**High-torque robot servo: product brief**

**Who and why**
- Hobbyists, schools and small labs build humanoid joints and small arms. They need a strong, compact servo for one joint.
- We sell online, one by one. A servo that burns out when jammed, or breaks in the post, comes back at our cost.
- Mid-priced: cost matters, but strength sells it.
- 15,000 a year.

**Performance at 8.4 V**
- 0.78 N m continuous: 0.8 kg on a 100 mm lever
- 3.92 N m (40 kgf cm) at stall
- 60° in 0.18 s, unloaded
- 180° travel; later versions will turn endlessly on the same mechanics
- Output angle known at power-up, to 0.1°
- Under 1° of backlash
- May go limp when unpowered

**Must fit our brackets**
- Body 40 × 20 × 40 mm high, square-sided; output axis centred across the width, 10 mm from one end
- Output: 25-tooth servo spline, 5.9 mm across, 4 mm long, M3 centre screw
- Opposite side, same axis: 6 mm pin, 4 mm long, M3 screw
- Round thrust faces, 12.5 mm across, 43 mm apart, at the roots of spline and pin
- Output side, eight M2 threads for 3 mm of screw: four on 35 × 15 mm, centred on the body; two 16 mm apart, 6.8 mm from the output axis; two 15 mm apart, 20.5 mm from it

**Electrical**
- 4.8 to 8.4 V; supply, ground and one signal wire
- Three-pin JST PH plugs; two servos in a chain at continuous load

**Use and handling**
- At most 90 g
- Dry indoor rooms; no water protection
- Survives being jammed at full supply
- Works after a 1 m drop in its mailing box
- Our repair desk can change a stripped gear without soldering

# The design

## What 40 kgf cm asks of a 20 mm wide body

The brackets fix the outside, so everything has to fit between walls about 18 mm apart. A brushed iron-core motor 17 mm across and 19.5 mm long fits upright. It runs free at 14,200 rpm, gives 5.5 mN m an amp and draws 0.1 A unloaded.

- Speed: 60° in 0.18 s is 55.6 rpm, so the reduction can be at most 14,200 / 55.6 = 255. I take 252.
- Stall: with three quarters of the torque getting through, the motor must give 3.92 / (252 × 0.75) = 20.7 mN m. At 4.16 A it gives 5.5 × 4.06 = 22.3.
- Continuous: 0.78 N m needs 4.1 mN m. At 0.9 A the motor gives 4.4.

## Fitting 252 : 1 beside the motor

| Choice | Alternative | Why it loses |
| --- | --- | --- |
| Four spur stages | Three stages of 6.3 | At module 0.4, a 12-tooth last pinion needs a 76-tooth wheel, 30 mm across |
| Gears stacked on two axes | One axis per gear, in a row | Centres add up to 11 + 3 × 8.85 = 37.6 mm; only 30 mm lies between output and far wall |
| Magnetic angle sensor on the output | Potentiometer | Its end stops rule out endless turning |
| Three stacked case sections | Two halves split along the axes | Each bearing seat would be half in one piece, half in the other |

The stages are 10:49, 15:44, 10:49 and 12:43, or 252.4 in all. The first three have module 0.3, the last 0.4. The first and third gears share an axis 11 mm from the output. The second gear stands over the motor, 8.85 mm further on.

The motor pinion is in the way of the second gear's lower bearing. A small tower therefore bridges the pinion and carries that bearing, and the second wheel is a hat that hangs round the tower. Gears that pass over each other are 0.35 mm apart.

## Forces through the train at stall

Working back from 3.92 N m with 7% lost a stage, the third gear carries 1.2 N m, the second 0.26 and the first 0.095.

- **Last mesh:** 3.92 / 0.0086 = 456 N along the pitch circle, 485 N along the line of action. The teeth are 4.2 mm wide.
- **Output bearings:** the wheel lies about midway, so the teeth put about 260 N on the upper one and 230 on the lower. A 4 kg load on a 100 mm lever, hung on the spline alone, adds 39 × 20.9 / 14.85 = 55 N to the upper one. Their static ratings are 440 and 430 N.
- **Shaft neck:** 5 mm outside and 3 mm inside at the thread. 3,920 × 2.5 / 53.4 mm⁴ = 184 MPa in shear. Whether the steel there bears it, reversing and with sharp corners, has to be worked out.
- **Intermediate gears:** the second pinion is 2.49 mm across its tooth roots. On a fixed 2 mm pin its wall would be 0.25 mm. It therefore has solid journals, as has the third, in bronze bushes. The first gear turns on the third's lower journal.

Estimated flank pressure at stall is 930 MPa in the first stage and up to 2,400 in the last. In rare stalls, steel at 30 HRC bears about 1,200 and case-hardened steel 2,400. So tempered steel serves for the first; the rest are case-hardened, the last two stages without margin. Each intermediate wheel is pressed onto the shortened teeth of its own pinion, which act as a spline.

## Metal, and how it is shaped

Aluminium takes the motor's heat to the outside and holds the bearing seats. The case weighs about 35 g; in zinc it would be about 85 g, and leave 5 g for everything else. At 15,000 sets a year, die-casting saves milling three hollow boxes from solid.

| Pieces | Material | Process |
| --- | --- | --- |
| Top, middle and bottom sections | aluminium A380 | die-cast, machined, painted |
| Output shaft with wheel | 16MnCr5 | turned, spline milled, hobbed, hardened below the spline, ground, nickel-plated |
| Three intermediate pinions | 16MnCr5 | turned, hobbed, hardened, ground |
| Second and third wheels | 16MnCr5 | turned, broached, hobbed, hardened |
| First wheel, motor pinion | 42CrMo4, tempered | turned, hobbed; the wheel broached too |
| Four bushes | phosphor bronze | turned, reamed |
| Magnet holder | brass C360 | turned |
| Two boards | FR4 | etched, placed, reflowed |
| Insulator | PET | die-cut |

The cast rooms have 2.5° of draft and rounded floors. Brackets need square sides, so the outside is skimmed. The walls are cast 4 mm past the open seam; this skirt takes the gate and the jaws, and is then faced off. Bearing, bush, motor and board seats are machined.

Motor, ball bearings (6 × 13 × 3.5 and 5 × 13 × 4), magnet, sockets and screws are bought.

## Knowing the angle, surviving a jam

A 4 mm magnet under the shaft's lower end faces a 12-bit sensor: 360 / 4,096 = 0.09° a step. It reads the output itself, so the angle is known at power-up. The sensor alone can be up to 1° out, so each finished servo is turned once round against a reference encoder, and its controller stores the errors and takes them off. A new output shaft brings a new magnet, and the repair desk then does this again. Travel is limited by the controller; there is no stop pin, so endless versions can use the same parts.

A comparator holds the motor current to 2 A. The controller may raise it to 4.2 A for one second in ten.

In a lasting jam, 2 A would heat the winding (2 / 0.9)² = 4.9 times as much as the continuous 0.9 A does, and bursts at 4.2 A would add to that. When more than 0.9 A has flowed for two seconds in any ten, the controller therefore lowers the limit to 0.9 A, and so the torque to 0.83 N m. The seconds are added up, so that a jammed joint driven to and fro is caught too. It allows no more until the motor has drawn less than 0.5 A for ten seconds, which it doesn't in a jam. From then on the winding gets only the continuous load's heat. Before that, one second at 4.2 A and one at 2 A put (4.2² + 2²) × 1.95 = 42 J into it, or about 55 K if it holds 2 g of copper, which is a guess. Whether it bears that when already warm has to be tested.

The sockets' contacts bear 2 A for good, which feeds two servos at 0.9 A each. A longer chain needs a fused hub.

The two sockets end 0.05 mm inside the side walls, where a fixed lead could be torn out in the post. Two wires join motor and control board, and four join the boards. None crosses the moving joint.

## Closing it, and opening it again

1. Two bushes and the lower bearing go into the middle section. The motor comes up from below and is screwed to the deck.
2. The first gear slides in under the tower, then drops over its bush's flange, which holds it in place.
3. Output shaft, second gear and third gear go in from above, with grease. The top section, with the other two bushes and the upper bearing in it, closes over them.
4. The sensor board, control board and bottom section follow from below.
5. Four M2 × 30 screws run from below through the bottom and middle sections, and 4.8 mm into the top one.

For repair, those four screws free the top section. The upper bearing has a sliding fit on the shaft and comes off with it. The output wheel and the three intermediate gears then lift out, and no wire is touched. The motor pinion stays on the motor.

## Verdict on each target

| Target | Verdict |
| --- | --- |
| Bracket fit | Met: 40 × 20 × 40 mm body, thrust faces 43 mm apart, 5.9 mm spline and 6 mm pin each 4 mm long, M2 threads 3.2 mm deep |
| 0.78 N m continuous | 4.4 × 252 × 0.75 = 0.83 N m on paper, but just short at a friction of 0.125; torque and heating to be tested |
| 3.92 N m at stall | 4.2 N m on paper with a cold winding, for one second only; to be tested. 20 K warmer, it passes 8.4 / (1.95 × 1.08 + 0.07) = 3.86 A, too little for 3.92 N m. This stays open: it takes a stronger motor, or the buyer's word that a cold figure will do. At the comparator's 2 A limit it is about 2 N m, for two seconds |
| 60° in 0.18 s | 0.178 s on paper, with almost no margin and without the gears' drag; to be tested. If that is over 0.3 mN m at the motor, a faster motor is needed |
| 180°, endless later | Met; no stop in the mechanics |
| 0.1° at power-up | 0.09° a step. The sensor itself can be up to 1° out, which each servo's stored corrections take off; what is left has to be tested |
| Backlash under 1° | About 0.5° estimated; to be tested |
| 90 g | About 81 g, adding up the pieces; chips, wires and grease come on top. To be weighed |
| Supply, signal and plugs | Met: 4.8 to 8.4 V, three-pin JST PH |
| Two in a chain | Met: 1.8 A of the contacts' 2 |
| Dry rooms | Met; the sockets are open |
| Jam, 1 m drop | Jam: held to 0.9 A after two seconds, which is the continuous load's heat. The spinning rotor's blow on the teeth has to be worked out. Both to be tested |
| Gear change without soldering | Met for the four gears that lift out; to be tested for the motor pinion, which comes out below, with motor and control board still joined; it needs a puller and a pressing tool |
| Mid price | Not costed; castings and gears have to be quoted before release |

Weak spots that remain:

- The stall figure depends on grease. Above a friction of about 0.125 the train falls short of 3.92 N m, so a grease has to be found that stays below 0.12, which the continuous 0.78 N m needs.
- The last two stages run at very high flank pressure in a stall, so their life needs a test; if it is short, the teeth must be wider.
- The motor bridge's transistors get hot in a stall; their losses have to be worked out, and their temperature needs a test.
- The spline stays soft, so that its centre thread doesn't turn brittle; a loose horn will wear it, so the instructions must have its screw locked.
- The third wheel's press force needs checking on the first lot.
- There is no brake, as the joint may go limp, and an emergency stop has to cut the supply outside.

design.py (build123d, millimetres) builds the pieces and their assembly, and ends with product, the parts list, where each made piece names the folder of its shop programs. Its other words: bodies: what moves as one, the first standing still; joins: how the copies of a body hold; joints: a tree, each at 0 in the pose drawn; couples: gears, screws, belts and cables; cables: drawn only; order: each copy with the way it comes from, and how far; show: about six seconds of the product at work; stands: false if it is held, hung or bolted down; mounted: what a wall, door or bench holds; yearly: how many are made in a year; spec: the ratings, loads, sizes and flows of such a product; drives: what moves each axis; tools: tool points with their payload. Part 1 of 2:

FILE: design.py
"""All-metal robot joint servo: a brushed motor turns a splined output through four spur stages, 252 : 1, in a case of three die-cast sections."""

import math
from typing import NamedTuple

from build123d import *


# The output turns about z; the motor lies toward -y. Names that end in _Z are heights above the idler's tip.

# ---- Case, outside: skimmed after casting, so that its walls are square and its seams flush
CASE_W, CASE_L = 20, 40
OUTPUT_FROM_END = 10
BOTTOM_H, MIDDLE_H, TOP_H = 8, 19, 13
CORNER_R, EDGE_R, BASE_CHAMFER = 1.5, 0.5, 0.5
BOSS_D, BOSS_H = 12.5, 1.5
LEAD = 0.3  # chamfer of the boss, the idler and the seats
BREAK = 0.15  # chamfer of small turned edges
SLACK = 0.1  # between faces that mustn't meet, and the finest chamfer
IDLER_D, IDLER_L = 6, 5.5
IDLER_THREAD_L = 3.5  # M3 for the bracket's retaining screw, inside the idler, which stands on a thrust boss like the upper one
SHAFT_HOLE_D = 6.1
DIMPLE_D, DIMPLE_BALL_D, DIMPLE_Y = 2.6, 5, -15.6
SCREW_INSET = 2.5
MOUNT_PAIRS = [(8, -6.8), (7.5, -20.5)]  # M2 holes for a link, to both sides
MOUNT_THREAD_L = 3.2  # a link's screw reaches neither the gears nor a case screw
CASE_THREAD_L = 5.6  # the corner holes are tapped from below as well
RELIEF_W, RELIEF_H, RELIEF_EDGE_R = 4.7, 1.8, 0.6
WINDOW_W, WINDOW_Y = 8.1, -3.9  # takes a JST PH side-entry header of three pins
WINDOW_H = 5  # 0.2 higher than the moulded header, so that the case screws can't crush it

BASE_Z = IDLER_L
LOW_SEAM_Z = BASE_Z + BOTTOM_H
HIGH_SEAM_Z = LOW_SEAM_Z + MIDDLE_H
TOP_Z = HIGH_SEAM_Z + TOP_H
CASE_Y = OUTPUT_FROM_END - CASE_L / 2
CORNERS = [(sx * (CASE_W / 2 - SCREW_INSET), CASE_Y + sy * (CASE_L / 2 - SCREW_INSET)) for sy in (1, -1) for sx in (1, -1)]
MOUNTS = [(side * x, y) for x, y in MOUNT_PAIRS for side in (1, -1)]


# ---- Threads
class Thread(NamedTuple):
    d: float
    pitch: float
    clearance: float

    @property
    def core(self):
        return self.d - self.pitch

    def drilled(self, length):
        """Depth of the tapping hole's full diameter under a thread of that length."""
        return length + 1.75 * self.pitch


M16, M2, M3 = Thread(1.6, 0.35, 1.8), Thread(2, 0.4, 2.2), Thread(3, 0.5, 3.4)
DRILL_POINT = 140


# ---- Gear train
class Gear(NamedTuple):
    module: float
    teeth: int
    shift: float

    @property
    def pitch_r(self):
        return self.module * self.teeth / 2

    @property
    def tip_r(self):
        return self.pitch_r + self.module * (1 + self.shift)

    @property
    def root_r(self):
        return self.pitch_r - self.module * (1.25 - self.shift)


def gear_pair(module, pinion_teeth, wheel_teeth, shift):
    return Gear(module, pinion_teeth, shift), Gear(module, wheel_teeth, -shift)


# Flank pressure in a stall, stage by stage: 930, 1300, 2300 and 2400 MPa. The first stage is tempered steel, the others are case-hardened.
PRESSURE_ANGLE = 20
THINNING = 0.01  # off each tooth: 0.02 of backlash in a mesh
MOTOR_PINION, FIRST_WHEEL = gear_pair(0.3, 10, 49, 0.4)
FIRST_PINION, SECOND_WHEEL = gear_pair(0.3, 15, 44, 0.6)
SECOND_PINION, THIRD_WHEEL = gear_pair(0.3, 10, 49, 0.4)
THIRD_PINION, OUTPUT_WHEEL = gear_pair(0.4, 12, 43, 0.4)
CENTRE_Y = -(OUTPUT_WHEEL.pitch_r + THIRD_PINION.pitch_r)  # first and third gear
MOTOR_Y = CENTRE_Y - (THIRD_WHEEL.pitch_r + SECOND_PINION.pitch_r)  # motor and second gear
FIRST_FACE, SECOND_FACE, THIRD_FACE, OUTPUT_FACE = 1.3, 1.5, 2.4, 4.2
END_PLAY = 0.15  # of each gear and of the output: more than the heights that make it can stray
GEAR_GAP = END_PLAY + 0.2  # between gears that pass over each other
PRESS, LIGHT_PRESS = 0.02, 0.01  # interference, on the diameter


class Seat(NamedTuple):
    """A pinion's teeth, cut down to d, are the spline that its wheel is pressed on. The wheel is drilled to bore, then broached."""

    pinion: Gear
    d: float
    bore: float
    press: float

    @property
    def ground_d(self):
        return self.d + self.press

    @property
    def countersink(self):
        return (self.d - self.bore) / 2 + SLACK


FIRST_SEAT, SECOND_SEAT, THIRD_SEAT = Seat(FIRST_PINION, 4.9, 4.2, LIGHT_PRESS), Seat(SECOND_PINION, 3.3, 2.6, PRESS), Seat(THIRD_PINION, 5.1, 4.2, PRESS)
HAT_D, HAT_BORE, HAT_WEB = 8.8, 7.2, 2.2  # the second wheel is a hat over the tower
COLLAR_D, SMALL_COLLAR_D, COLLAR_H = 4, 2.48, 0.2  # thrust faces of the third and the second pinion
JOURNAL_FILLET, WHEEL_FILLET = 0.3, 0.5
WEB_HOLES, WEB_HOLE_D, WEB_HOLE_R = 8, 2.8, 5.35  # they lighten the output wheel

# ---- Bushes and journals
BUSH_BORE, SMALL_BUSH_BORE = 3, 2  # for the third and the second pinion
BUSH_D, BUSH_L, FLANGE_D, FLANGE_T = 4.5, 2, 5.5, 0.6
JOURNAL_PLAY = 0.02  # 0.015 once the bush is pressed in
JOURNAL_D, SMALL_JOURNAL_D = BUSH_BORE - JOURNAL_PLAY, SMALL_BUSH_BORE - JOURNAL_PLAY  # a hardened bore under 3 can't be ground, so each gear pin is one with its pinion
LOWER_JOURNAL_L, UPPER_JOURNAL_L = 2.5, 3  # from the thrust face on
FIRST_PINION_BORE = JOURNAL_D + 0.04  # over 0.03 of play is left once the wheel is pressed on
NEST_D, NEST_H = FLANGE_D + 0.2, 0.3  # the first wheel drops over its bush's flange, which holds it in place for the journal


# ---- Output bearings
class Bearing(NamedTuple):
    bore: float
    d: float
    width: float
    shoulder_d: float
    shielded: bool

    @property
    def seat_d(self):
        return self.d - 0.01  # N7

    @property
    def journal_d(self):
        return self.bore - 0.01  # g5: the cover lifts off, and no pressing force passes through the balls

    @property
    def track_r(self):
        return (self.bore + self.d) / 4


# 618/6 and 695ZZ, static ratings 440 and 430 N: in a stall the teeth put 260 N on the upper one and 230 on the lower
UPPER_BEARING, LOWER_BEARING = Bearing(6, 13, 3.5, 6.6, False), Bearing(5, 13, 4, 6.2, True)
UPPER_ABUTMENT_D, LOWER_ABUTMENT_D = 9.5, 8.5  # they clear the inner rings
BALL_D, RACE_DEPTH, BEARING_GAP = 2, 0.25, 0.03

# ---- Heights of the gear stack, from the deck up
DECK_Z = 30.1
FIRST_PINION_Z = DECK_Z + FLANGE_T
FIRST_WHEEL_Z = FIRST_PINION_Z - NEST_H
SECOND_WHEEL_Z = FIRST_WHEEL_Z + FIRST_FACE + GEAR_GAP
OUTPUT_WHEEL_Z = THIRD_PINION_Z = SECOND_WHEEL_Z + SECOND_FACE + GEAR_GAP
FIRST_PINION_TOP_Z = THIRD_PINION_Z - GEAR_GAP
THIRD_WHEEL_Z = OUTPUT_WHEEL_Z + OUTPUT_FACE + GEAR_GAP
THRUST_Z = THIRD_WHEEL_Z + THIRD_FACE + COLLAR_H
CEILING_Z = THRUST_Z + END_PLAY + FLANGE_T
TOWER_TOP_Z = 34.5
SECOND_PINION_Z, SECOND_PINION_TOP_Z = TOWER_TOP_Z + FLANGE_T + COLLAR_H, THRUST_Z - COLLAR_H
HAT_WEB_Z = SECOND_PINION_Z + SLACK
LOWER_BEARING_Z, UPPER_BEARING_Z = DECK_Z - LOWER_BEARING.width, THIRD_WHEEL_Z + THIRD_FACE + GEAR_GAP
UPPER_SEAT_TOP_Z = UPPER_BEARING_Z + UPPER_BEARING.width

# ---- Output shaft: the 25T servo spline, 5.9 across, with an M3 centre thread
SPLINE_TEETH, SPLINE_D, SPLINE_PROUD, SPLINE_L, SPLINE_CHAMFER = 25, 5.9, 4, 4.2, 0.25
SERRATION_ROOT_D = 5.2  # square V grooves, which leave lands of 0.08
NECK_D, NECK_L = 5, 2  # the cutters run out here, inside the boss
HORN_THREAD_L = 5
SHAFT_TOP_Z = TOP_Z + BOSS_H + SPLINE_PROUD
UPPER_SHOULDER_Z = UPPER_BEARING_Z - END_PLAY
STEM_D, STEM_L, STEM_DRILL_D, STEM_HOLE_L = 3, 3, 2.9, 15  # the magnet holder's stem and its hole
HOLDER_D, HOLDER_H, HOLDER_BORE, HOLDER_FLOOR = 4.9, 2.4, 4.1, 0.6  # it passes through the lower bearing
HOLDER_VENT_D = 2  # a hollow stem gives, and doesn't swell the journal round it
MAGNET_D, MAGNET_H = 4, 2

# ---- Motor: iron core, 5.5 mN m an amp, 0.1 A running free
VOLTS, MOTOR_OHMS = 8.4, 1.95
MOTOR_D, MOTOR_L, MOTOR_CAP_L = 17, 19.5, 1.5
MOTOR_BOSS_D, MOTOR_BOSS_H = BUSH_D - 0.02, 0.8  # the pilot: it sits in the bore for the tower's bush
MOTOR_SHAFT_D, MOTOR_SHAFT_L, KNURL_D = 1.5, 4, 1.58
MOTOR_SCREW_X, MOTOR_THREAD_L = 5.5, 2.6
TAG_X, TAG_W, TAG_T, TAG_L = 5.5, 1.5, 0.3, 1.3
MOTOR_PINION_L = 2.8
MOTOR_Z = DECK_Z - BUSH_L - SLACK  # its front face, under the deck
MOTOR_SCREWS = [(side * MOTOR_SCREW_X, MOTOR_Y) for side in (1, -1)]

# ---- Case, inside as cast: each room has its size in the seam, and narrows from there
DRAFT, CAST_R, CAST_CORNER_R = 2.5, 0.8, 1.5
STOCK = 0.3  # on faces that are machined
SKIRT = 4  # the walls are cast this far past the open seam, for the gate and the jaws, and faced off
CAST_CEILING_Z, ROOF_T = 40.5, 1.4
BUSH_BOSS_R, MOUNT_BOSS_R = 2.9, 1.5
CAVITY_X, CAVITY_END_Y, CAVITY_POST_CUT = CASE_W / 2 - 1, 8.1, 5.7  # its end wall is a ledge for the control board
CAVITY_TOP_Z = LOWER_BEARING_Z - 0.8
BOARD_RIB_W, MOTOR_GATE_Y = 3.4, -7.2  # each board is screwed to two ribs
BOTTOM_ROOM_X, BOTTOM_POST_CUT, BOTTOM_CORNER_R = CASE_W / 2 - 1.1, 5.9, 2.6
FLOOR_Z, STEP_Z, WELL_R = BASE_Z + 1.2, 8, 7.7
INSULATOR_R, INSULATOR_T = 6.5, 0.2

# ---- Case, inside as machined
GEAR_ROOM_R, GEAR_ROOM_TOP_Z = 9, 39.5
THIRD_WHEEL_ROOM_R, BEARING_ROOM_R, FLANGE_ROOM_R = 7.75, 7.2, 3.6
BUSH_SEAT_L, BUSH_DRILL_D, REAMER_RUN = 2.2, 4.3, 0.5
LIP_R, LIP_H, DECK_R = GEAR_ROOM_R - 0.03, 0.8, 8.2
TOWER_D, TOWER_WINDOW_D, TOWER_WINDOW_H = 6.6, 16, 2.2
MOTOR_POCKET_D = MOTOR_D + 0.2
ROOM_X, SHALLOW_CORNER_R = CASE_W / 2 - 1.2, 1.6  # the boards' seats
POST_CUT = 5.4  # the rooms' corners are cut off round the screws
BOARD_POCKET_Y, SENSOR_SEAT_W = -15, 6.4
SPIGOT_SEAT_D, SPIGOT_D, SPIGOT_H = 3.3, 3.22, 0.8  # rings round the two screws next to the idler

# ---- Boards
BOARD_T, BOARD_X, BOARD_CORNER_R = 1, ROOM_X - 0.2, 1
BOARD_EAR_Y, BOARD_MOTOR_GAP = -13.4, 0.4
CONTROL_BOARD_Z = LOW_SEAM_Z - 0.1  # its sockets hang in the middle of their windows
LEDGE_Z, BOARD_STEP_H = CONTROL_BOARD_Z + BOARD_T, 0.3
LEAD_NOTCH = (3.2, 2.2)  # the sensor lead passes this corner
BOARD_SCREW_X, BOARD_SCREW_Y = 6.6, -11.4
BOARD_SCREWS = [(side * BOARD_SCREW_X, BOARD_SCREW_Y) for side in (1, -1)]
SENSOR_SCREWS = [(side * BOARD_SCREW_X, 0) for side in (1, -1)]
BOARD_THREAD_L, SMALL_SCREW_L = 3.6, 4
SENSOR_BOARD_Z = 19.7
SENSOR_BOARD_X, SENSOR_BOARD_Y, SENSOR_EAR_W = 4.7, (-4.4, 7.2), 4.4
MOTOR_PADS, MOTOR_PAD_HOLE = [(side * 2.1, -9.1) for side in (1, -1)], 0.85
SENSOR_PAD_PITCH, SENSOR_PAD_HOLE = 1.27, 0.65
SENSOR_PADS = [(3.7, 2.35 + k * SENSOR_PAD_PITCH) for k in range(4)]

# ---- Bus socket, JST S3B-PH-K; the one on the +x side, for chaining
SOCKET_W, SOCKET_H, SOCKET_L, SOCKET_WALL, SOCKET_DEPTH = 7.9, 4.8, 6, 0.5, 4.9
SOCKET_EAR_L, SOCKET_EAR_W = 1.6, 0.7
KEY_SLOT_W, KEY_SLOT_L = 2.5, 4.4
SIDE_SLOT_W, SIDE_SLOT_L, SIDE_SLOT_DROP = 1, 2.5, 3.15
RIB_SETBACK, RIB_W = 1.8, 0.6
PIN_PITCH, PIN_W, PIN_DROP, PIN_SETBACK, PIN_ROW = 2, 0.5, 2.8, 1, 6.25
TAIL_L, PIN_HOLE = 3.4, 0.75
SOCKET_X = CASE_W / 2 - 0.05
SOCKET_PINS = [(side * (SOCKET_X - PIN_ROW), WINDOW_Y + k * PIN_PITCH) for side in (1, -1) for k in (-1, 0, 1)]

# ---- Sensor socket and plug, JST SH, four ways
SH_W, SH_H, SH_L, SH_WALL, SH_DEPTH, SH_PITCH = 6, 2.9, 4.25, 0.5, 3, 1
SH_PLUG_PROUD, SH_KEY = 2, 0.4
SH_MOUTH = (0.4, 4.5)

# ---- Screws: ISO 14580 M2 for the case, ISO 7045 M1.6 inside
CASE_SCREW_L, CHEESE_D, CHEESE_H, TORX_D, TORX_DEPTH = 30, 3.8, 1.55, 1.75, 0.8
PAN_D, PAN_H, CROSS_L, CROSS_W, CROSS_DEPTH = 3.2, 1.3, 1.7, 0.4, 0.8

UP = (Align.CENTER, Align.CENTER, Align.MIN)
DOWN = (Align.CENTER, Align.CENTER, Align.MAX)


# ---- Sketches and cutters that several pieces use
def raised(sketch, height):
    return Plane.XY.offset(height) * sketch


def half_section(corners):
    """(radius, height) corners, to be revolved about z."""
    with BuildSketch(Plane.XZ) as section:
        Polygon(*corners, align=None)
    return section.sketch


def both_sides(corners):
    """The corners of an outline's +x half, and their mirror images."""
    return [*corners, *[(-x, y) for x, y in reversed(corners)]]


def point_length(d):
    return d / 2 / math.tan(math.radians(DRILL_POINT / 2))


def tapped_hole(thread, length, way):
    """A blind tapped hole from the origin, downward (way -1) or upward (1)."""
    r, core, deep = thread.d / 2, thread.core / 2, thread.drilled(length)
    corners = [(0, 0), (r, 0), (r, length), (core, length), (core, deep), (0, deep + point_length(thread.core))]
    with BuildPart() as hole:
        revolve(half_section([(x, way * z) for x, z in corners]), Axis.Z)
    return hole.part


def lead_in(d, size, way):
    """The chamfer at the mouth of a bore that runs downward (way -1) or upward (1) from the origin."""
    with BuildPart() as cone:
        revolve(half_section([(0, 0), (d / 2 + size, 0), (d / 2, way * size), (0, way * size)]), Axis.Z)
    return cone.part


def case_outline():
    with BuildSketch() as outline:
        with Locations((0, CASE_Y)):
            RectangleRounded(CASE_W, CASE_L, CORNER_R)
    return outline.sketch


def oval(radius, start_y=0):
    """From the output, or start_y, to the motor."""
    with BuildSketch() as outline:
        with Locations((0, (start_y + MOTOR_Y) / 2)):
            SlotCenterToCenter(start_y - MOTOR_Y, 2 * radius, rotation=90)
    return outline.sketch


def cored(outline, floor, seam=0):
    """A room as the die's core leaves it: drafted from the skirt's end to a rounded floor."""
    way = 1 if floor > seam else -1
    with BuildPart() as room:
        extrude(raised(outline, seam - way * SKIRT), floor - seam + way * SKIRT, dir=(0, 0, 1))
        draft(room.faces().filter_by(Plane.XY, reverse=True), Plane.XY.offset(seam), way * DRAFT)
        fillet(room.faces().sort_by(Axis.Z, reverse=way > 0)[0].edges(), CAST_R)
    return room.part


def tooth_gaps(gear):
    """The involute gaps of a gear that has a tooth on +x."""
    pressure = math.radians(PRESSURE_ANGLE)
    base_r, outer_r = gear.pitch_r * math.cos(pressure), gear.tip_r + 0.01
    start_r = max(base_r, gear.root_r)
    gap_at_pitch = gear.module * (math.pi / 2 - 2 * gear.shift * math.tan(pressure)) + THINNING

    def flank_point(radius):
        roll = math.acos(min(1, base_r / radius))
        angle = gap_at_pitch / (2 * gear.pitch_r) + math.tan(roll) - roll - (math.tan(pressure) - pressure)
        return Vector(radius * math.cos(angle), radius * math.sin(angle))

    flank = [flank_point(start_r + (outer_r - start_r) * (k / 5) ** 1.5) for k in range(6)]
    foot = flank[0] * (gear.root_r / start_r)
    with BuildSketch() as gap:
        with BuildLine():
            if gear.root_r < base_r:
                Line(foot, flank[0])
            Spline(*flank)
            Line(flank[-1], (outer_r + gear.module, 0))
            mirror(about=Plane.XZ)
            ThreePointArc(foot, (gear.root_r, 0), (foot.X, -foot.Y))
        make_face()
    with BuildSketch() as gaps:
        with PolarLocations(0, gear.teeth, start_angle=180 / gear.teeth):
            add(gap.sketch)
    return gaps.sketch


def splined_hole(seat):
    with BuildSketch() as hole:
        Circle(seat.d / 2)
        add(tooth_gaps(seat.pinion), mode=Mode.SUBTRACT)
        Circle(seat.bore / 2)
    return hole.sketch


# ---- Top section; origin on the output axis, in the upper seam
def upper_gear_room():
    with BuildSketch() as room:
        Circle(BEARING_ROOM_R)
        with Locations((0, CENTRE_Y)):
            Circle(THIRD_WHEEL_ROOM_R)
    return room.sketch


def roof_pocket(round_bushes):
    """Cores the roof out between the bosses of the bearing and the mounting holes, and round the bushes' boss or over it."""
    (_, near_y), (far_x, far_y) = MOUNT_PAIRS
    wall, waist = GEAR_ROOM_R - STOCK, far_x - MOUNT_BOSS_R
    knee = far_y + MOUNT_BOSS_R / 2
    end = MOTOR_Y - math.sqrt(wall**2 - waist**2)
    with BuildSketch() as pocket:
        with BuildLine():
            sides = Polyline(*both_sides([(waist, end), (waist, knee), (wall, knee + wall - waist), (wall, near_y - MOUNT_BOSS_R)]))
            ThreePointArc(sides @ 1, (0, MOTOR_Y - wall), sides @ 0)
        make_face()
        if round_bushes:
            add(oval(BUSH_BOSS_R), mode=Mode.SUBTRACT)
        fillet([v for v in pocket.vertices() if v.Y > CENTRE_Y or abs(v.X) > BUSH_BOSS_R + SLACK], CAST_CORNER_R)
    return pocket.sketch


def top_cores():
    return [
        cored(oval(GEAR_ROOM_R - STOCK), CAST_CEILING_Z - HIGH_SEAM_Z),
        cored(roof_pocket(round_bushes=False), CEILING_Z - STOCK - HIGH_SEAM_Z),
        cored(roof_pocket(round_bushes=True), TOP_H - ROOF_T),
    ]


def dimple_depth():
    return (DIMPLE_BALL_D - math.sqrt(DIMPLE_BALL_D**2 - DIMPLE_D**2)) / 2


def make_top_section():
    ceiling, seat, seat_top = (z - HIGH_SEAM_Z for z in (CEILING_Z, UPPER_BEARING_Z, UPPER_SEAT_TOP_Z))
    with BuildPart() as top:
        extrude(case_outline(), TOP_H)
        fillet(top.edges().group_by(Axis.Z)[-1], EDGE_R)
        with Locations((0, 0, TOP_H)):
            Cylinder(BOSS_D / 2, BOSS_H, align=UP)
        chamfer(top.edges().group_by(Axis.Z)[-1], LEAD)
        with Locations((0, DIMPLE_Y, TOP_H + DIMPLE_BALL_D / 2 - dimple_depth())):
            Sphere(DIMPLE_BALL_D / 2, mode=Mode.SUBTRACT)
        add(top_cores(), mode=Mode.SUBTRACT)
        # machined: the wall that takes the lip and clears the output wheel, and the bosses' faces
        extrude(oval(GEAR_ROOM_R), GEAR_ROOM_TOP_Z - HIGH_SEAM_Z, mode=Mode.SUBTRACT)
        extrude(upper_gear_room(), seat, mode=Mode.SUBTRACT)
        extrude(oval(FLANGE_ROOM_R, CENTRE_Y), ceiling, mode=Mode.SUBTRACT)
        # bearing seat, with a relief over the inner ring
        Cylinder(UPPER_BEARING.seat_d / 2, seat_top, align=UP, mode=Mode.SUBTRACT)
        Cylinder(UPPER_ABUTMENT_D / 2, seat_top + BREAK, align=UP, mode=Mode.SUBTRACT)
        Cylinder(SHAFT_HOLE_D / 2, TOP_H + BOSS_H, align=UP, mode=Mode.SUBTRACT)
        with Locations((0, 0, seat)):
            add(lead_in(UPPER_BEARING.seat_d, LEAD, 1), mode=Mode.SUBTRACT)
        # bush seats
        with Locations((0, CENTRE_Y, ceiling), (0, MOTOR_Y, ceiling)):
            Cylinder(BUSH_D / 2, BUSH_SEAT_L, align=UP, mode=Mode.SUBTRACT)
            Cylinder(BUSH_DRILL_D / 2, BUSH_SEAT_L + REAMER_RUN, align=UP, mode=Mode.SUBTRACT)
            add(lead_in(BUSH_D, BREAK, 1), mode=Mode.SUBTRACT)
        # corner holes: the case screws from below, a link's screws from above
        with Locations(*CORNERS):
            Cylinder(M2.core / 2, TOP_H, align=UP, mode=Mode.SUBTRACT)
            Cylinder(M2.d / 2, CASE_THREAD_L, align=UP, mode=Mode.SUBTRACT)
        with Locations(*[(x, y, TOP_H) for x, y in CORNERS + MOUNTS]):
            add(tapped_hole(M2, MOUNT_THREAD_L, -1), mode=Mode.SUBTRACT)
    return top.part


# ---- Middle section; origin on the output axis, in the lower seam
def cut_corner_room(side_x, near_y, far_y, cut, radius):
    """A room between the side walls whose far corners are cut off round the case screws."""
    across = 2 * side_x - cut
    with BuildSketch() as room:
        Polygon(*both_sides([(side_x, near_y), (side_x, across - side_x), (across - far_y, far_y)]), align=None)
        fillet(room.vertices(), radius)
    return room.sketch


def board_pocket():
    return cut_corner_room(ROOM_X, BOARD_POCKET_Y, ROOM_X, POST_CUT, SHALLOW_CORNER_R)


def sensor_seat():
    with BuildSketch() as seat:
        RectangleRounded(2 * ROOM_X, SENSOR_SEAT_W, SHALLOW_CORNER_R)
    return seat.sketch


def cavity():
    return cut_corner_room(CAVITY_X, BOARD_SCREW_Y + BOARD_RIB_W / 2, CAVITY_END_Y, CAVITY_POST_CUT, CAST_CORNER_R)


def upper_cavity():
    """Round the two ribs that carry the sensor board."""
    rib, across = BOARD_RIB_W / 2, 2 * CAVITY_X - CAVITY_POST_CUT
    nose = BOARD_SCREW_X - rib
    with BuildSketch() as room:
        Polygon(*both_sides([(CAVITY_X, BOARD_SCREW_Y + rib), (CAVITY_X, -rib), (nose, -rib), (nose, rib), (across - rib, rib), (across - CAVITY_END_Y, CAVITY_END_Y)]), align=None)
        fillet(room.vertices(), CAST_CORNER_R)
    return room.sketch


def motor_well():
    """Round the can, and open to the cavity between the two ribs that carry the control board."""
    wall, nose, flank = MOTOR_POCKET_D / 2 - STOCK, BOARD_SCREW_X - BOARD_RIB_W / 2, BOARD_SCREW_Y - BOARD_RIB_W / 2
    with BuildSketch() as well:
        with BuildLine():
            sides = Polyline(*both_sides([(wall, MOTOR_Y), (wall, flank), (nose, flank), (nose, MOTOR_GATE_Y)]))
            ThreePointArc(sides @ 1, (0, MOTOR_Y - wall), sides @ 0)
        make_face()
        fillet([v for v in well.vertices() if v.Y > MOTOR_Y + SLACK], CAST_CORNER_R)
    return well.sketch


def middle_cores():
    return [
        cored(cavity(), SENSOR_BOARD_Z + BOARD_T - STOCK - LOW_SEAM_Z),
        cored(upper_cavity(), CAVITY_TOP_Z - LOW_SEAM_Z),
        cored(motor_well(), MOTOR_Z - STOCK - LOW_SEAM_Z),
    ]


def make_middle_section():
    deck, tower_top = DECK_Z - LOW_SEAM_Z, TOWER_TOP_Z - LOW_SEAM_Z
    ledge, shelf = LEDGE_Z - LOW_SEAM_Z, SENSOR_BOARD_Z + BOARD_T - LOW_SEAM_Z
    with BuildPart() as middle:
        extrude(case_outline(), MIDDLE_H)
        # lip that locates the top section, and the sunk gear deck
        extrude(raised(oval(LIP_R), MIDDLE_H), LIP_H)
        chamfer(middle.edges().group_by(Axis.Z)[-1], LEAD)
        extrude(raised(oval(DECK_R), deck), MIDDLE_H, mode=Mode.SUBTRACT)
        # tower over the motor pinion, with a window for the first wheel
        with Locations((0, MOTOR_Y, deck)):
            Cylinder(TOWER_D / 2, tower_top - deck, align=UP)
        with Locations((0, CENTRE_Y, deck)):
            Cylinder(TOWER_WINDOW_D / 2, TOWER_WINDOW_H, align=UP, mode=Mode.SUBTRACT)
        # spigots that locate the bottom section
        with Locations(*CORNERS[:2]):
            Cylinder(SPIGOT_D / 2, SPIGOT_H, align=DOWN)
        chamfer(middle.edges().group_by(Axis.Z)[0], BREAK)
        # cast rooms, and the seats of the boards and the motor in them
        add(middle_cores(), mode=Mode.SUBTRACT)
        extrude(board_pocket(), ledge, mode=Mode.SUBTRACT)
        extrude(sensor_seat(), shelf, mode=Mode.SUBTRACT)
        with Locations((0, MOTOR_Y)):
            Cylinder(MOTOR_POCKET_D / 2, MOTOR_Z - LOW_SEAM_Z, align=UP, mode=Mode.SUBTRACT)
            add(lead_in(MOTOR_POCKET_D, LEAD, 1), mode=Mode.SUBTRACT)
        with Locations((0, MOTOR_Y, MOTOR_Z - LOW_SEAM_Z)):
            add(lead_in(BUSH_D, BREAK, 1), mode=Mode.SUBTRACT)
        # bearing seat, and bush seats right through
        with Locations((0, 0, deck)):
            Cylinder(LOWER_BEARING.seat_d / 2, LOWER_BEARING.width, align=DOWN, mode=Mode.SUBTRACT)
            Cylinder(LOWER_ABUTMENT_D / 2, DECK_Z - CAVITY_TOP_Z + CAST_R, align=DOWN, mode=Mode.SUBTRACT)
            add(lead_in(LOWER_BEARING.seat_d, LEAD, -1), mode=Mode.SUBTRACT)
        with Locations((0, CENTRE_Y, deck), (0, MOTOR_Y, tower_top)):
            Cylinder(BUSH_D / 2, TOWER_TOP_Z - MOTOR_Z, align=DOWN, mode=Mode.SUBTRACT)
            add(lead_in(BUSH_D, BREAK, -1), mode=Mode.SUBTRACT)
        # screw holes
        with Locations(*[(x, y, MIDDLE_H) for x, y in CORNERS]):
            Cylinder(M2.clearance / 2, MIDDLE_H + SPIGOT_H, align=DOWN, mode=Mode.SUBTRACT)
        with Locations(*[(x, y, deck) for x, y in MOTOR_SCREWS]):
            Cylinder(M16.clearance / 2, DECK_Z - MOTOR_Z, align=DOWN, mode=Mode.SUBTRACT)
        with Locations(*[(x, y, ledge) for x, y in BOARD_SCREWS], *[(x, y, shelf) for x, y in SENSOR_SCREWS]):
            add(tapped_hole(M16, BOARD_THREAD_L, 1), mode=Mode.SUBTRACT)
    return middle.part


# ---- Bottom section; origin at the idler's tip
def base_pad():
    """The underside between the four reliefs, which are round about their screws."""
    with BuildSketch() as pad:
        with Locations((0, CASE_Y)):
            Rectangle(CASE_W, CASE_L - 2 * RELIEF_W)
            Rectangle(CASE_W - 2 * RELIEF_W, CASE_L)
        fillet([v for v in pad.vertices() if abs(v.X) < CASE_W / 2 - 1 and abs(v.Y - CASE_Y) < CASE_L / 2 - 1], RELIEF_W - SCREW_INSET)
        fillet([v for v in pad.vertices() if abs(v.X) > CASE_W / 2 - 1 or abs(v.Y - CASE_Y) > CASE_L / 2 - 1], RELIEF_EDGE_R)
    return pad.sketch


def bottom_room():
    with BuildSketch() as room:
        add(cut_corner_room(BOTTOM_ROOM_X, MOTOR_Y, BOTTOM_ROOM_X, BOTTOM_POST_CUT, BOTTOM_CORNER_R))
        add(oval(BOTTOM_ROOM_X, CENTRE_Y))
    return room.sketch


def bottom_cores():
    """A room for the sockets, and a well for the motor's tags and wires."""
    return [cored(bottom_room(), STEP_Z, LOW_SEAM_Z), cored(oval(WELL_R), FLOOR_Z, LOW_SEAM_Z)]


def make_bottom_section():
    relief = BASE_Z + RELIEF_H
    with BuildPart() as pad:
        extrude(raised(base_pad(), BASE_Z), RELIEF_H + BASE_CHAMFER)
        chamfer(pad.edges().group_by(Axis.Z)[0], BASE_CHAMFER)
    with BuildPart() as bottom:
        extrude(raised(case_outline(), relief), LOW_SEAM_Z - relief)
        chamfer(bottom.edges().group_by(Axis.Z)[0], BASE_CHAMFER)
        add(pad.part)
        # thrust boss and idler
        with Locations((0, 0, BASE_Z)):
            Cylinder(BOSS_D / 2, BOSS_H, align=DOWN)
        chamfer(bottom.edges().group_by(Axis.Z)[0], LEAD)
        Cylinder(IDLER_D / 2, IDLER_L, align=UP)
        chamfer(bottom.edges().group_by(Axis.Z)[0], LEAD)
        add(tapped_hole(M3, IDLER_THREAD_L, 1), mode=Mode.SUBTRACT)
        add(bottom_cores(), mode=Mode.SUBTRACT)
        # machined: a step round the control board, the sockets' windows, and the holes
        extrude(raised(board_pocket(), LOW_SEAM_Z), -BOARD_STEP_H, mode=Mode.SUBTRACT)
        with Locations((0, WINDOW_Y, LOW_SEAM_Z)):
            Box(CASE_W, WINDOW_W, WINDOW_H, align=DOWN, mode=Mode.SUBTRACT)
        with Locations(*[(x, y, LOW_SEAM_Z) for x, y in CORNERS]):
            Cylinder(M2.clearance / 2, BOTTOM_H, align=DOWN, mode=Mode.SUBTRACT)
        with Locations(*[(x, y, LOW_SEAM_Z) for x, y in CORNERS[:2]]):
            Cylinder(SPIGOT_SEAT_D / 2, SPIGOT_H + SLACK, align=DOWN, mode=Mode.SUBTRACT)
    return bottom.part


def make_insulator():
    with BuildPart() as insulator:
        extrude(oval(INSULATOR_R), INSULATOR_T)
    return insulator.part


# ---- Turned pieces: each profile is the outside from the bottom up, as (radius, height)
def chamfered(radius, low, high, below=0.0, above=0.0):
    """One diameter of a profile, with a chamfer at either end."""
    start = [(radius - below, low), (radius, low + below)] if below else [(radius, low)]
    end = [(radius, high - above), (radius - above, high)] if above else [(radius, high)]
    return start + end


def closed(profile, bore=0.0, below=0.0, above=0.0):
    """The half section of a profile round a bore, which may have lead-ins."""
    low, high, r = profile[0][1], profile[-1][1], bore / 2
    top = [(r + above, high), (r, high - above)] if above else [(r, high)]
    bottom = [(r, low + below), (r + below, low)] if below else [(r, low)]
    return half_section(profile + top + bottom)


def circles(builder, d, *heights):
    rims = builder.edges().filter_by(GeomType.CIRCLE)
    return [rim for rim in rims if any(math.dist((2 * rim.radius, rim.arc_center.Z), (d, z)) < 0.001 for z in heights)]


def output_shaft_profile():
    """Origin at the lower end, level with the lower bearing's underside. The neck is cut afterwards."""
    wheel, shoulder, top = (z - LOWER_BEARING_Z for z in (OUTPUT_WHEEL_Z, UPPER_SHOULDER_Z, SHAFT_TOP_Z))
    neck = top - SPLINE_L - NECK_L
    return [
        *chamfered(LOWER_BEARING.journal_d / 2, 0, LOWER_BEARING.width, below=LEAD),
        *chamfered(LOWER_BEARING.shoulder_d / 2, LOWER_BEARING.width, wheel),
        *chamfered(OUTPUT_WHEEL.tip_r, wheel, wheel + OUTPUT_FACE, BREAK, BREAK),
        *chamfered(UPPER_BEARING.shoulder_d / 2, wheel + OUTPUT_FACE, shoulder),
        *chamfered(UPPER_BEARING.journal_d / 2, shoulder, neck),
        *chamfered(SPLINE_D / 2, neck + NECK_L, top, above=SPLINE_CHAMFER),
    ]


def serration_grooves():
    depth = SPLINE_D - SERRATION_ROOT_D
    with BuildSketch() as grooves:
        with PolarLocations(SERRATION_ROOT_D / 2, SPLINE_TEETH):
            Polygon((0, 0), (depth, -depth), (depth, depth), align=None)
    return grooves.sketch


def make_output_shaft():
    wheel, top = OUTPUT_WHEEL_Z - LOWER_BEARING_Z, SHAFT_TOP_Z - LOWER_BEARING_Z
    with BuildPart() as shaft:
        revolve(closed(output_shaft_profile()), Axis.Z)
        fillet(circles(shaft, LOWER_BEARING.shoulder_d, wheel) + circles(shaft, UPPER_BEARING.shoulder_d, wheel + OUTPUT_FACE), WHEEL_FILLET)
        extrude(raised(tooth_gaps(OUTPUT_WHEEL), wheel), OUTPUT_FACE, mode=Mode.SUBTRACT)
        with Locations((0, 0, wheel)), PolarLocations(WEB_HOLE_R, WEB_HOLES):
            Cylinder(WEB_HOLE_D / 2, OUTPUT_FACE, align=UP, mode=Mode.SUBTRACT)
        # neck and spline
        revolve(closed(chamfered(UPPER_BEARING.bore / 2, top - SPLINE_L - NECK_L, top - SPLINE_L), NECK_D), Axis.Z, mode=Mode.SUBTRACT)
        extrude(raised(serration_grooves(), top), -SPLINE_L, mode=Mode.SUBTRACT)
        with Locations((0, 0, top)):
            add(tapped_hole(M3, HORN_THREAD_L, -1), mode=Mode.SUBTRACT)
            add(lead_in(M3.d, SLACK, -1), mode=Mode.SUBTRACT)
        # hole for the magnet holder: ground at its mouth, drilled beyond
        drilled = [(0, 0), *chamfered(STEM_DRILL_D / 2, 0, STEM_HOLE_L), (0, STEM_HOLE_L + point_length(STEM_DRILL_D))]
        revolve(half_section(drilled), Axis.Z, mode=Mode.SUBTRACT)
        Cylinder(STEM_D / 2, STEM_L + REAMER_RUN, align=UP, mode=Mode.SUBTRACT)
        add(lead_in(STEM_D, LEAD, 1), mode=Mode.SUBTRACT)
    return shaft.part


def third_pinion_profile():
    """Origin where the teeth begin. The lower journal carries the first gear too."""
    seat = THIRD_WHEEL_Z - THIRD_PINION_Z
    thrust = THRUST_Z - THIRD_PINION_Z
    return [
        *chamfered(JOURNAL_D / 2, FIRST_PINION_Z - LOWER_JOURNAL_L - THIRD_PINION_Z, -GEAR_GAP, below=LEAD),
        *chamfered(COLLAR_D / 2, -GEAR_GAP, 0),
        *chamfered(THIRD_PINION.tip_r, 0, seat, below=BREAK),
        *chamfered(THIRD_SEAT.ground_d / 2, seat, seat + THIRD_FACE, above=BREAK),
        *chamfered(COLLAR_D / 2, seat + THIRD_FACE, thrust),
        *chamfered(JOURNAL_D / 2, thrust, thrust + UPPER_JOURNAL_L, above=LEAD),
    ]


def make_third_pinion():
    with BuildPart() as pinion:
        revolve(closed(third_pinion_profile()), Axis.Z)
        fillet(circles(pinion, JOURNAL_D, -GEAR_GAP), JOURNAL_FILLET)
        extrude(tooth_gaps(THIRD_PINION), THRUST_Z - THIRD_PINION_Z, mode=Mode.SUBTRACT)
    return pinion.part


def second_pinion_profile():
    """Origin where the seat's teeth begin."""
    shoulder, top, thrust = (z - SECOND_PINION_Z for z in (HAT_WEB_Z + HAT_WEB, SECOND_PINION_TOP_Z, THRUST_Z))
    return [
        *chamfered(SMALL_JOURNAL_D / 2, -COLLAR_H - LOWER_JOURNAL_L, -COLLAR_H, below=LEAD),
        *chamfered(SMALL_COLLAR_D / 2, -COLLAR_H, 0),
        *chamfered(SECOND_SEAT.ground_d / 2, 0, shoulder, below=BREAK),
        *chamfered(SECOND_PINION.tip_r, shoulder, top, above=BREAK),
        *chamfered(SMALL_COLLAR_D / 2, top, thrust),
        *chamfered(SMALL_JOURNAL_D / 2, thrust, thrust + UPPER_JOURNAL_L, above=LEAD),
    ]


def make_second_pinion():
    with BuildPart() as pinion:
        revolve(closed(second_pinion_profile()), Axis.Z)
        extrude(tooth_gaps(SECOND_PINION), SECOND_PINION_TOP_Z - SECOND_PINION_Z, mode=Mode.SUBTRACT)
    return pinion.part


def first_pinion_profile():
    """Origin on the bush's flange."""
    shoulder = FIRST_FACE - NEST_H
    return [
        *chamfered(FIRST_SEAT.ground_d / 2, 0, shoulder, below=SLACK),
        *chamfered(FIRST_PINION.tip_r, shoulder, FIRST_PINION_TOP_Z - FIRST_PINION_Z, above=BREAK),
    ]


def make_first_pinion():
    with BuildPart() as pinion:
        revolve(closed(first_pinion_profile(), FIRST_PINION_BORE, above=JOURNAL_FILLET), Axis.Z)
        extrude(tooth_gaps(FIRST_PINION), FIRST_PINION_TOP_Z - FIRST_PINION_Z, mode=Mode.SUBTRACT)
    return pinion.part


def motor_pinion_profile():
    return chamfered(MOTOR_PINION.tip_r, 0, MOTOR_PINION_L, below=BREAK)


def make_motor_pinion():
    with BuildPart() as pinion:
        revolve(closed(motor_pinion_profile(), MOTOR_SHAFT_D, below=SLACK), Axis.Z)
        extrude(tooth_gaps(MOTOR_PINION), MOTOR_PINION_L, mode=Mode.SUBTRACT)
    return pinion.part


def first_wheel_profile():
    return chamfered(FIRST_WHEEL.tip_r, 0, FIRST_FACE, above=SLACK)


def second_wheel_profile():
    return [*chamfered(SECOND_WHEEL.tip_r, 0, SECOND_FACE, SLACK, SLACK), *chamfered(HAT_D / 2, SECOND_FACE, HAT_WEB_Z + HAT_WEB - SECOND_WHEEL_Z, above=LEAD)]


def third_wheel_profile():
    return chamfered(THIRD_WHEEL.tip_r, 0, THIRD_FACE, below=BREAK)


def make_first_wheel():
    with BuildPart() as wheel:
        revolve(closed(first_wheel_profile()), Axis.Z)
        extrude(tooth_gaps(FIRST_WHEEL), FIRST_FACE, mode=Mode.SUBTRACT)
        extrude(splined_hole(FIRST_SEAT), FIRST_FACE, mode=Mode.SUBTRACT)
        Cylinder(NEST_D / 2, NEST_H, align=UP, mode=Mode.SUBTRACT)
        with Locations((0, 0, FIRST_FACE)):
            add(lead_in(FIRST_SEAT.bore, FIRST_SEAT.countersink, -1), mode=Mode.SUBTRACT)
    return wheel.part


def make_second_wheel():
    web = HAT_WEB_Z - SECOND_WHEEL_Z
    with BuildPart() as wheel:
        revolve(closed(second_wheel_profile()), Axis.Z)
        extrude(tooth_gaps(SECOND_WHEEL), SECOND_FACE, mode=Mode.SUBTRACT)
        Cylinder(HAT_BORE / 2, web, align=UP, mode=Mode.SUBTRACT)
        extrude(splined_hole(SECOND_SEAT), web + HAT_WEB, mode=Mode.SUBTRACT)
        with Locations((0, 0, web + HAT_WEB)):
            add(lead_in(SECOND_SEAT.bore, SECOND_SEAT.countersink, -1), mode=Mode.SUBTRACT)
    return wheel.part


def make_third_wheel():
    with BuildPart() as wheel:
        revolve(closed(third_wheel_profile()), Axis.Z)
        extrude(tooth_gaps(THIRD_WHEEL), THIRD_FACE, mode=Mode.SUBTRACT)
        extrude(splined_hole(THIRD_SEAT), THIRD_FACE, mode=Mode.SUBTRACT)
        add(lead_in(THIRD_SEAT.bore, THIRD_SEAT.countersink, 1), mode=Mode.SUBTRACT)
    return wheel.part


def bush_profile():
    """Origin under the flange."""
    return [*chamfered((BUSH_D + PRESS) / 2, -BUSH_L, 0, below=BREAK), *chamfered(FLANGE_D / 2, 0, FLANGE_T, above=SLACK)]


def make_bush():
    with BuildPart() as bush:
        revolve(closed(bush_profile(), BUSH_BORE, above=BREAK), Axis.Z)
    return bush.part


def make_small_bush():
    with BuildPart() as bush:
        revolve(closed(bush_profile(), SMALL_BUSH_BORE, above=BREAK), Axis.Z)
    return bush.part


def magnet_holder_profile():
    """Origin on the shoulder that meets the shaft's end."""
    return [*chamfered(HOLDER_D / 2, -HOLDER_H, 0, below=SLACK), *chamfered((STEM_D + PRESS) / 2, 0, STEM_L, above=LEAD)]


def make_magnet_holder():
    with BuildPart() as holder:
        revolve(closed(magnet_holder_profile(), HOLDER_VENT_D), Axis.Z)
        with Locations((0, 0, -HOLDER_FLOOR)):
            Cylinder(HOLDER_BORE / 2, HOLDER_H, align=DOWN, mode=Mode.SUBTRACT)
        with Locations((0, 0, -HOLDER_H)):
            add(lead_in(HOLDER_BORE, SLACK, 1), mode=Mode.SUBTRACT)
    return holder.part


# ---- Boards; origin on the output axis, in the underside
def control_board_outline():
    notch_x, notch_y = LEAD_NOTCH
    with BuildSketch() as outline:
        Polygon((BOARD_X, BOARD_EAR_Y), (BOARD_X, notch_y), (notch_x, notch_y), (notch_x, BOARD_X), (POST_CUT - BOARD_X, BOARD_X), (-BOARD_X, BOARD_X - POST_CUT), (-BOARD_X, BOARD_EAR_Y), align=None)
        with Locations((0, MOTOR_Y)):
            Circle(MOTOR_D / 2 + BOARD_MOTOR_GAP, mode=Mode.SUBTRACT)
        fillet(outline.vertices(), BOARD_CORNER_R)
    return outline.sketch


def make_control_board():
    with BuildPart() as board:
        extrude(control_board_outline(), BOARD_T)
        for places, d in ((BOARD_SCREWS, M16.clearance), (SOCKET_PINS, PIN_HOLE), (MOTOR_PADS, MOTOR_PAD_HOLE)):
            with Locations(*places):
                Cylinder(d / 2, BOARD_T, align=UP, mode=Mode.SUBTRACT)
    return board.part


def sensor_board_outline():
    near, far = SENSOR_BOARD_Y
    ear = SENSOR_EAR_W / 2
    with BuildSketch() as outline:
        Polygon(*both_sides([(SENSOR_BOARD_X, near), (SENSOR_BOARD_X, -ear), (BOARD_X, -ear), (BOARD_X, ear), (SENSOR_BOARD_X, ear), (SENSOR_BOARD_X, far)]), align=None)
        fillet(outline.vertices(), BOARD_CORNER_R)
    return outline.sketch


def make_sensor_board():
    with BuildPart() as board:
        extrude(sensor_board_outline(), BOARD_T)
        for places, d in ((SENSOR_SCREWS, M16.clearance), (SENSOR_PADS, SENSOR_PAD_HOLE)):
            with Locations(*places):
                Cylinder(d / 2, BOARD_T, align=UP, mode=Mode.SUBTRACT)
    return board.part


# ---- Bought parts
def make_motor():
    """Origin in the front face."""
    with BuildPart() as motor:
        Cylinder(MOTOR_D / 2, MOTOR_L - MOTOR_CAP_L, align=DOWN)
        fillet(motor.edges().group_by(Axis.Z)[-1], EDGE_R)
        Cylinder(MOTOR_D / 2 - EDGE_R, MOTOR_L, align=DOWN)  # end cap
        Cylinder(MOTOR_BOSS_D / 2, MOTOR_BOSS_H, align=UP)
        with Locations((0, 0, -MOTOR_L)):
            Cylinder(MOTOR_BOSS_D / 2, MOTOR_BOSS_H, align=DOWN)
            with Locations((TAG_X, 0), (-TAG_X, 0)):
                Box(TAG_W, TAG_T, TAG_L, align=DOWN)
        with Locations((0, 0, MOTOR_BOSS_H)):
            Cylinder(MOTOR_SHAFT_D / 2 + BEARING_GAP, MOTOR_L + MOTOR_BOSS_H + SLACK, align=DOWN, mode=Mode.SUBTRACT)
        with Locations((MOTOR_SCREW_X, 0), (-MOTOR_SCREW_X, 0)):
            Cylinder(M16.d / 2, MOTOR_THREAD_L, align=DOWN, mode=Mode.SUBTRACT)
    return motor.part


def make_motor_shaft():
    knurl = MOTOR_SHAFT_L - MOTOR_PINION_L  # the end is knurled for the pinion, and drawn plain over its crests
    with BuildPart() as shaft:
        revolve(closed([*chamfered(MOTOR_SHAFT_D / 2, -MOTOR_L, knurl), *chamfered(KNURL_D / 2, knurl, MOTOR_SHAFT_L, above=BREAK)]), Axis.Z)
    return shaft.part


def inner_ring(bearing):
    with BuildPart() as ring:
        revolve(closed(chamfered(bearing.track_r - BALL_D / 2 + RACE_DEPTH, 0, bearing.width), bearing.bore, BREAK, BREAK), Axis.Z)
        with Locations((0, 0, bearing.width / 2)):
            Torus(bearing.track_r, BALL_D / 2 + BEARING_GAP, mode=Mode.SUBTRACT)
    return ring.part


def outer_ring(bearing):
    """With the track of its balls, and its shields if it has any."""
    land = BALL_D / 2 - RACE_DEPTH
    with BuildPart() as ring:
        revolve(closed(chamfered(bearing.d / 2, 0, bearing.width, BREAK, BREAK), 2 * (bearing.track_r + land)), Axis.Z)
        with Locations((0, 0, bearing.width / 2)):
            Torus(bearing.track_r, BALL_D / 2)
        if bearing.shielded:
            for low in (BREAK, bearing.width - 2 * BREAK):
                revolve(closed(chamfered(bearing.track_r + BALL_D / 2, low, low + BREAK), 2 * (bearing.track_r - land + BEARING_GAP)), Axis.Z)
    return ring.part


def make_upper_inner_ring():
    return inner_ring(UPPER_BEARING)


def make_upper_outer_ring():
    return outer_ring(UPPER_BEARING)


def make_lower_inner_ring():
    return inner_ring(LOWER_BEARING)


def make_lower_outer_ring():
    return outer_ring(LOWER_BEARING)


def make_magnet():
    with BuildPart() as magnet:
        Cylinder(MAGNET_D / 2, MAGNET_H, align=UP)
        chamfer(magnet.edges().filter_by(GeomType.CIRCLE), BREAK)
    return magnet.part

def make_bus_socket():
    """Origin in the mouth, on the board's underside; the plug enters toward +x."""
    along = (Align.MIN, Align.CENTER, Align.MAX)
    with BuildPart() as socket:
        Box(SOCKET_L, SOCKET_W, SOCKET_H, align=along)
        with Locations((0, 0, -SOCKET_WALL)):
            Box(SOCKET_DEPTH, SOCKET_W - 2 * SOCKET_WALL, SOCKET_H - 2 * SOCKET_WALL, align=along, mode=Mode.SUBTRACT)
        chamfer(socket.faces().sort_by(Axis.X)[0].inner_wires()[0].edges(), SOCKET_WALL / 2)
        with Locations((0, 0, -SOCKET_H / 2)):
            Box(KEY_SLOT_L, KEY_SLOT_W, SOCKET_H, align=along, mode=Mode.SUBTRACT)
        with Locations((0, 0, SIDE_SLOT_W / 2 - SIDE_SLOT_DROP)):
            Box(SIDE_SLOT_L, SOCKET_W, SIDE_SLOT_W, align=along, mode=Mode.SUBTRACT)
        with Locations(*[(SOCKET_L, side * (SOCKET_W - SOCKET_EAR_W) / 2) for side in (1, -1)]):
            Box(SOCKET_EAR_L, SOCKET_EAR_W, SOCKET_H, align=along)
        with Locations(*[(RIB_SETBACK, side * (SOCKET_W / 2 - SOCKET_WALL - RIB_W / 2), -SIDE_SLOT_DROP - SIDE_SLOT_W / 2) for side in (1, -1)]):
            Box(SOCKET_DEPTH - RIB_SETBACK, RIB_W, SOCKET_H - SIDE_SLOT_DROP - SIDE_SLOT_W / 2, align=along)
        # three pointed pins, bent up through the board
        for y in (-PIN_PITCH, 0, PIN_PITCH):
            with BuildSketch(Plane.YZ.offset(PIN_SETBACK + LEAD)) as pin:
                with Locations((y, -PIN_DROP)):
                    Rectangle(PIN_W, PIN_W)
            extrude(amount=PIN_ROW + PIN_W / 2 - PIN_SETBACK - LEAD)
            extrude(pin.sketch, -LEAD, taper=25)
            with Locations((PIN_ROW, y, -PIN_DROP)):
                Box(PIN_W, PIN_W, PIN_DROP + TAIL_L, align=UP)
    return socket.part


def plug_section(play):
    """The sensor plug's nose, keyed by two ribs along its lower edge."""
    with BuildSketch(Plane.YZ) as nose:
        with Locations((0, -SH_H / 2)):
            Rectangle(SH_W - 2 * (SH_WALL + SH_KEY) - play, SH_H - 2 * SH_WALL - play)
        with Locations((0, SH_WALL + SH_KEY - SH_H)):
            Rectangle(SH_W - 2 * SH_WALL - play, 2 * SH_KEY - play)
    return nose.sketch


def make_sensor_socket():
    """Origin in the mouth, on the board's underside; the plug enters toward -x."""
    with BuildPart() as socket:
        Box(SH_L, SH_W, SH_H, align=(Align.MAX, Align.CENTER, Align.MAX))
        extrude(plug_section(0), -SH_DEPTH, mode=Mode.SUBTRACT)
    return socket.part


def make_sensor_plug():
    with BuildPart() as plug:
        extrude(plug_section(-PRESS), -SH_DEPTH)
        with Locations((0, 0, -SH_H / 2)):
            Box(SH_PLUG_PROUD, SH_W - 2 * SH_WALL, SH_H - SH_WALL, align=(Align.MIN, Align.CENTER, Align.CENTER))
    return plug.part


def screw_shank(thread, length):
    return closed(chamfered(thread.d / 2, -length, 0, below=0.6 * thread.pitch))


def make_case_screw():
    with BuildPart() as screw:
        Cylinder(CHEESE_D / 2, CHEESE_H, align=UP)
        fillet(screw.edges().filter_by(GeomType.CIRCLE), BREAK)
        revolve(screw_shank(M2, CASE_SCREW_L), Axis.Z)
        with BuildSketch(Plane.XY.offset(CHEESE_H)):  # T6
            Circle(TORX_D / 2)
            with PolarLocations(0.55 * TORX_D, 6):
                Circle(0.19 * TORX_D, mode=Mode.SUBTRACT)
        extrude(amount=-TORX_DEPTH, mode=Mode.SUBTRACT)
    return screw.part


def make_small_screw():
    with BuildPart() as screw:
        Cylinder(PAN_D / 2, PAN_H, align=UP)
        fillet(screw.edges().group_by(Axis.Z)[-1], PAN_H / 2)
        revolve(screw_shank(M16, SMALL_SCREW_L), Axis.Z)
        with BuildSketch(Plane.XY.offset(PAN_H)):
            Rectangle(CROSS_L, CROSS_W)
            Rectangle(CROSS_W, CROSS_L)
        extrude(amount=-CROSS_DEPTH, mode=Mode.SUBTRACT)
    return screw.part


# ---- Assembly
def in_mesh(gear, angle, mate, toward):
    """The angle at which a mate that lies toward that direction has a gap facing the gear's tooth."""
    return (toward + 180 - (180 - (toward - angle) * gear.teeth) / mate.teeth) % (360 / mate.teeth)


THIRD_ANGLE = in_mesh(OUTPUT_WHEEL, 0, THIRD_PINION, -90)
SECOND_ANGLE = in_mesh(THIRD_WHEEL, THIRD_ANGLE, SECOND_PINION, -90)
FIRST_ANGLE = in_mesh(SECOND_WHEEL, SECOND_ANGLE, FIRST_PINION, 90)
MOTOR_ANGLE = in_mesh(FIRST_WHEEL, FIRST_ANGLE, MOTOR_PINION, -90)
FLIPPED = (180, 0, 0)

if __name__ == "__main__":
    bush, small_bush = make_bush(), make_small_bush()
    bus_socket, case_screw, small_screw = make_bus_socket(), make_case_screw(), make_small_screw()
    assembly = Compound(children=[
        Location((0, 0, LOW_SEAM_Z)) * make_middle_section(),  # Middle section-1
        Location((0, 0, HIGH_SEAM_Z)) * make_top_section(),  # Top section-1
        Location((0, 0, 0)) * make_bottom_section(),  # Bottom section-1
        *[Location((x, y, BASE_Z + RELIEF_H), FLIPPED) * case_screw for x, y in CORNERS],  # Case screw
        Location((0, 0, FLOOR_Z)) * make_insulator(),  # Insulator-1
        Location((0, 0, LOWER_BEARING_Z)) * make_output_shaft(),  # Output shaft-1
        Location((0, 0, LOWER_BEARING_Z)) * make_magnet_holder(),  # Magnet holder-1
        Location((0, 0, LOWER_BEARING_Z - HOLDER_FLOOR - MAGNET_H)) * make_magnet(),  # Magnet-1
        Location((0, 0, LOWER_BEARING_Z)) * make_lower_inner_ring(),  # Lower inner ring-1
        Location((0, 0, LOWER_BEARING_Z)) * make_lower_outer_ring(),  # Lower outer ring-1
        Location((0, 0, UPPER_BEARING_Z)) * make_upper_inner_ring(),  # Upper inner ring-1
        Location((0, 0, UPPER_BEARING_Z)) * make_upper_outer_ring(),  # Upper outer ring-1
        Location((0, CENTRE_Y, THIRD_PINION_Z), THIRD_ANGLE) * make_third_pinion(),  # Third pinion-1
        Location((0, CENTRE_Y, THIRD_WHEEL_Z), THIRD_ANGLE) * make_third_wheel(),  # Third wheel-1
        Location((0, MOTOR_Y, SECOND_PINION_Z), SECOND_ANGLE) * make_second_pinion(),  # Second pinion-1
        Location((0, MOTOR_Y, SECOND_WHEEL_Z), SECOND_ANGLE) * make_second_wheel(),  # Second wheel-1
        Location((0, CENTRE_Y, FIRST_PINION_Z), FIRST_ANGLE) * make_first_pinion(),  # First pinion-1
        Location((0, CENTRE_Y, FIRST_WHEEL_Z), FIRST_ANGLE) * make_first_wheel(),  # First wheel-1
        Location((0, CENTRE_Y, DECK_Z)) * bush,  # Bush-1
        Location((0, CENTRE_Y, CEILING_Z), FLIPPED) * bush,  # Bush-2
        Location((0, MOTOR_Y, TOWER_TOP_Z)) * small_bush,  # Small bush-1
        Location((0, MOTOR_Y, CEILING_Z), FLIPPED) * small_bush,  # Small bush-2
        Location((0, MOTOR_Y, MOTOR_Z)) * make_motor(),  # Motor-1
        Location((0, MOTOR_Y, MOTOR_Z)) * make_motor_shaft(),  # Motor shaft-1
        Location((0, MOTOR_Y, MOTOR_Z + MOTOR_SHAFT_L - MOTOR_PINION_L), MOTOR_ANGLE) * make_motor_pinion(),  # Motor pinion-1
        Location((0, 0, CONTROL_BOARD_Z)) * make_control_board(),  # Control board-1
        Location((0, 0, SENSOR_BOARD_Z)) * make_sensor_board(),  # Sensor board-1
        Location((-SOCKET_X, WINDOW_Y, CONTROL_BOARD_Z)) * bus_socket,  # Bus socket-1
        Location((SOCKET_X, WINDOW_Y, CONTROL_BOARD_Z), 180) * bus_socket,  # Bus socket-2
        Location((*SH_MOUTH, CONTROL_BOARD_Z)) * make_sensor_socket(),  # Sensor socket-1
        Location((*SH_MOUTH, CONTROL_BOARD_Z)) * make_sensor_plug(),  # Sensor plug-1
        *[Location((x, y, DECK_Z)) * small_screw for x, y in MOTOR_SCREWS],  # Small screw
        *[Location((x, y, SENSOR_BOARD_Z), FLIPPED) * small_screw for x, y in SENSOR_SCREWS],  # Small screw
        *[Location((x, y, CONTROL_BOARD_Z), FLIPPED) * small_screw for x, y in BOARD_SCREWS],  # Small screw
    ])

ALUMINIUM, GEAR_STEEL, TOUGH_STEEL = "aluminium A380", "case-hardening steel 16MnCr5", "alloy steel 42CrMo4"  # the last as sold, at 30 HRC
BRASS, BRONZE = "brass C360", "phosphor bronze"
PAINTED = "#8c8c8c paint"
MOTOR = "brushed iron-core DC motor 17 x 19.5, 8.4 V, 0.9 A rated, 14200 rpm, 23 mN m stalled, knurled 1.5 mm shaft"
UPPER_BALL_BEARING, LOWER_BALL_BEARING = "ball bearing 618/6, open, 6 x 13 x 3.5", "ball bearing 695ZZ, 5 x 13 x 4"
ABOVE, BELOW = [0, 0, 1], [0, 0, -1]
WIRE_Z = MOTOR_Z - MOTOR_L - 1  # the motor wires' run over the floor
PLUG_X, PLUG_Z = SH_MOUTH[0] + SH_PLUG_PROUD, CONTROL_BOARD_Z - SH_H / 2


def hinge(name, y, z):
    return {"name": name, "type": "hinge", "on": "case", "moves": name, "at": [0, y, z], "axis": ABOVE}


def stage(follows, pinion_name, pinion, drive, wheel_name, wheel):
    return {"follows": follows, "drive": drive, "ratio": -wheel.teeth / pinion.teeth, "between": [pinion_name, wheel_name]}


def motor_wire(pad, colour):
    x, y = pad
    tag = math.copysign(TAG_X, x)
    return {"d": 1, "finish": f"{colour} plastic", "through": [
        ["case", [tag, MOTOR_Y + TAG_T / 2, WIRE_Z], [0, 1, 0]],
        ["case", [x, y - 3.4, WIRE_Z], [0, 1, 0]],
        ["case", [x, y, WIRE_Z + 3.4], ABOVE],
        ["case", [x, y, CONTROL_BOARD_Z], ABOVE],
    ]}
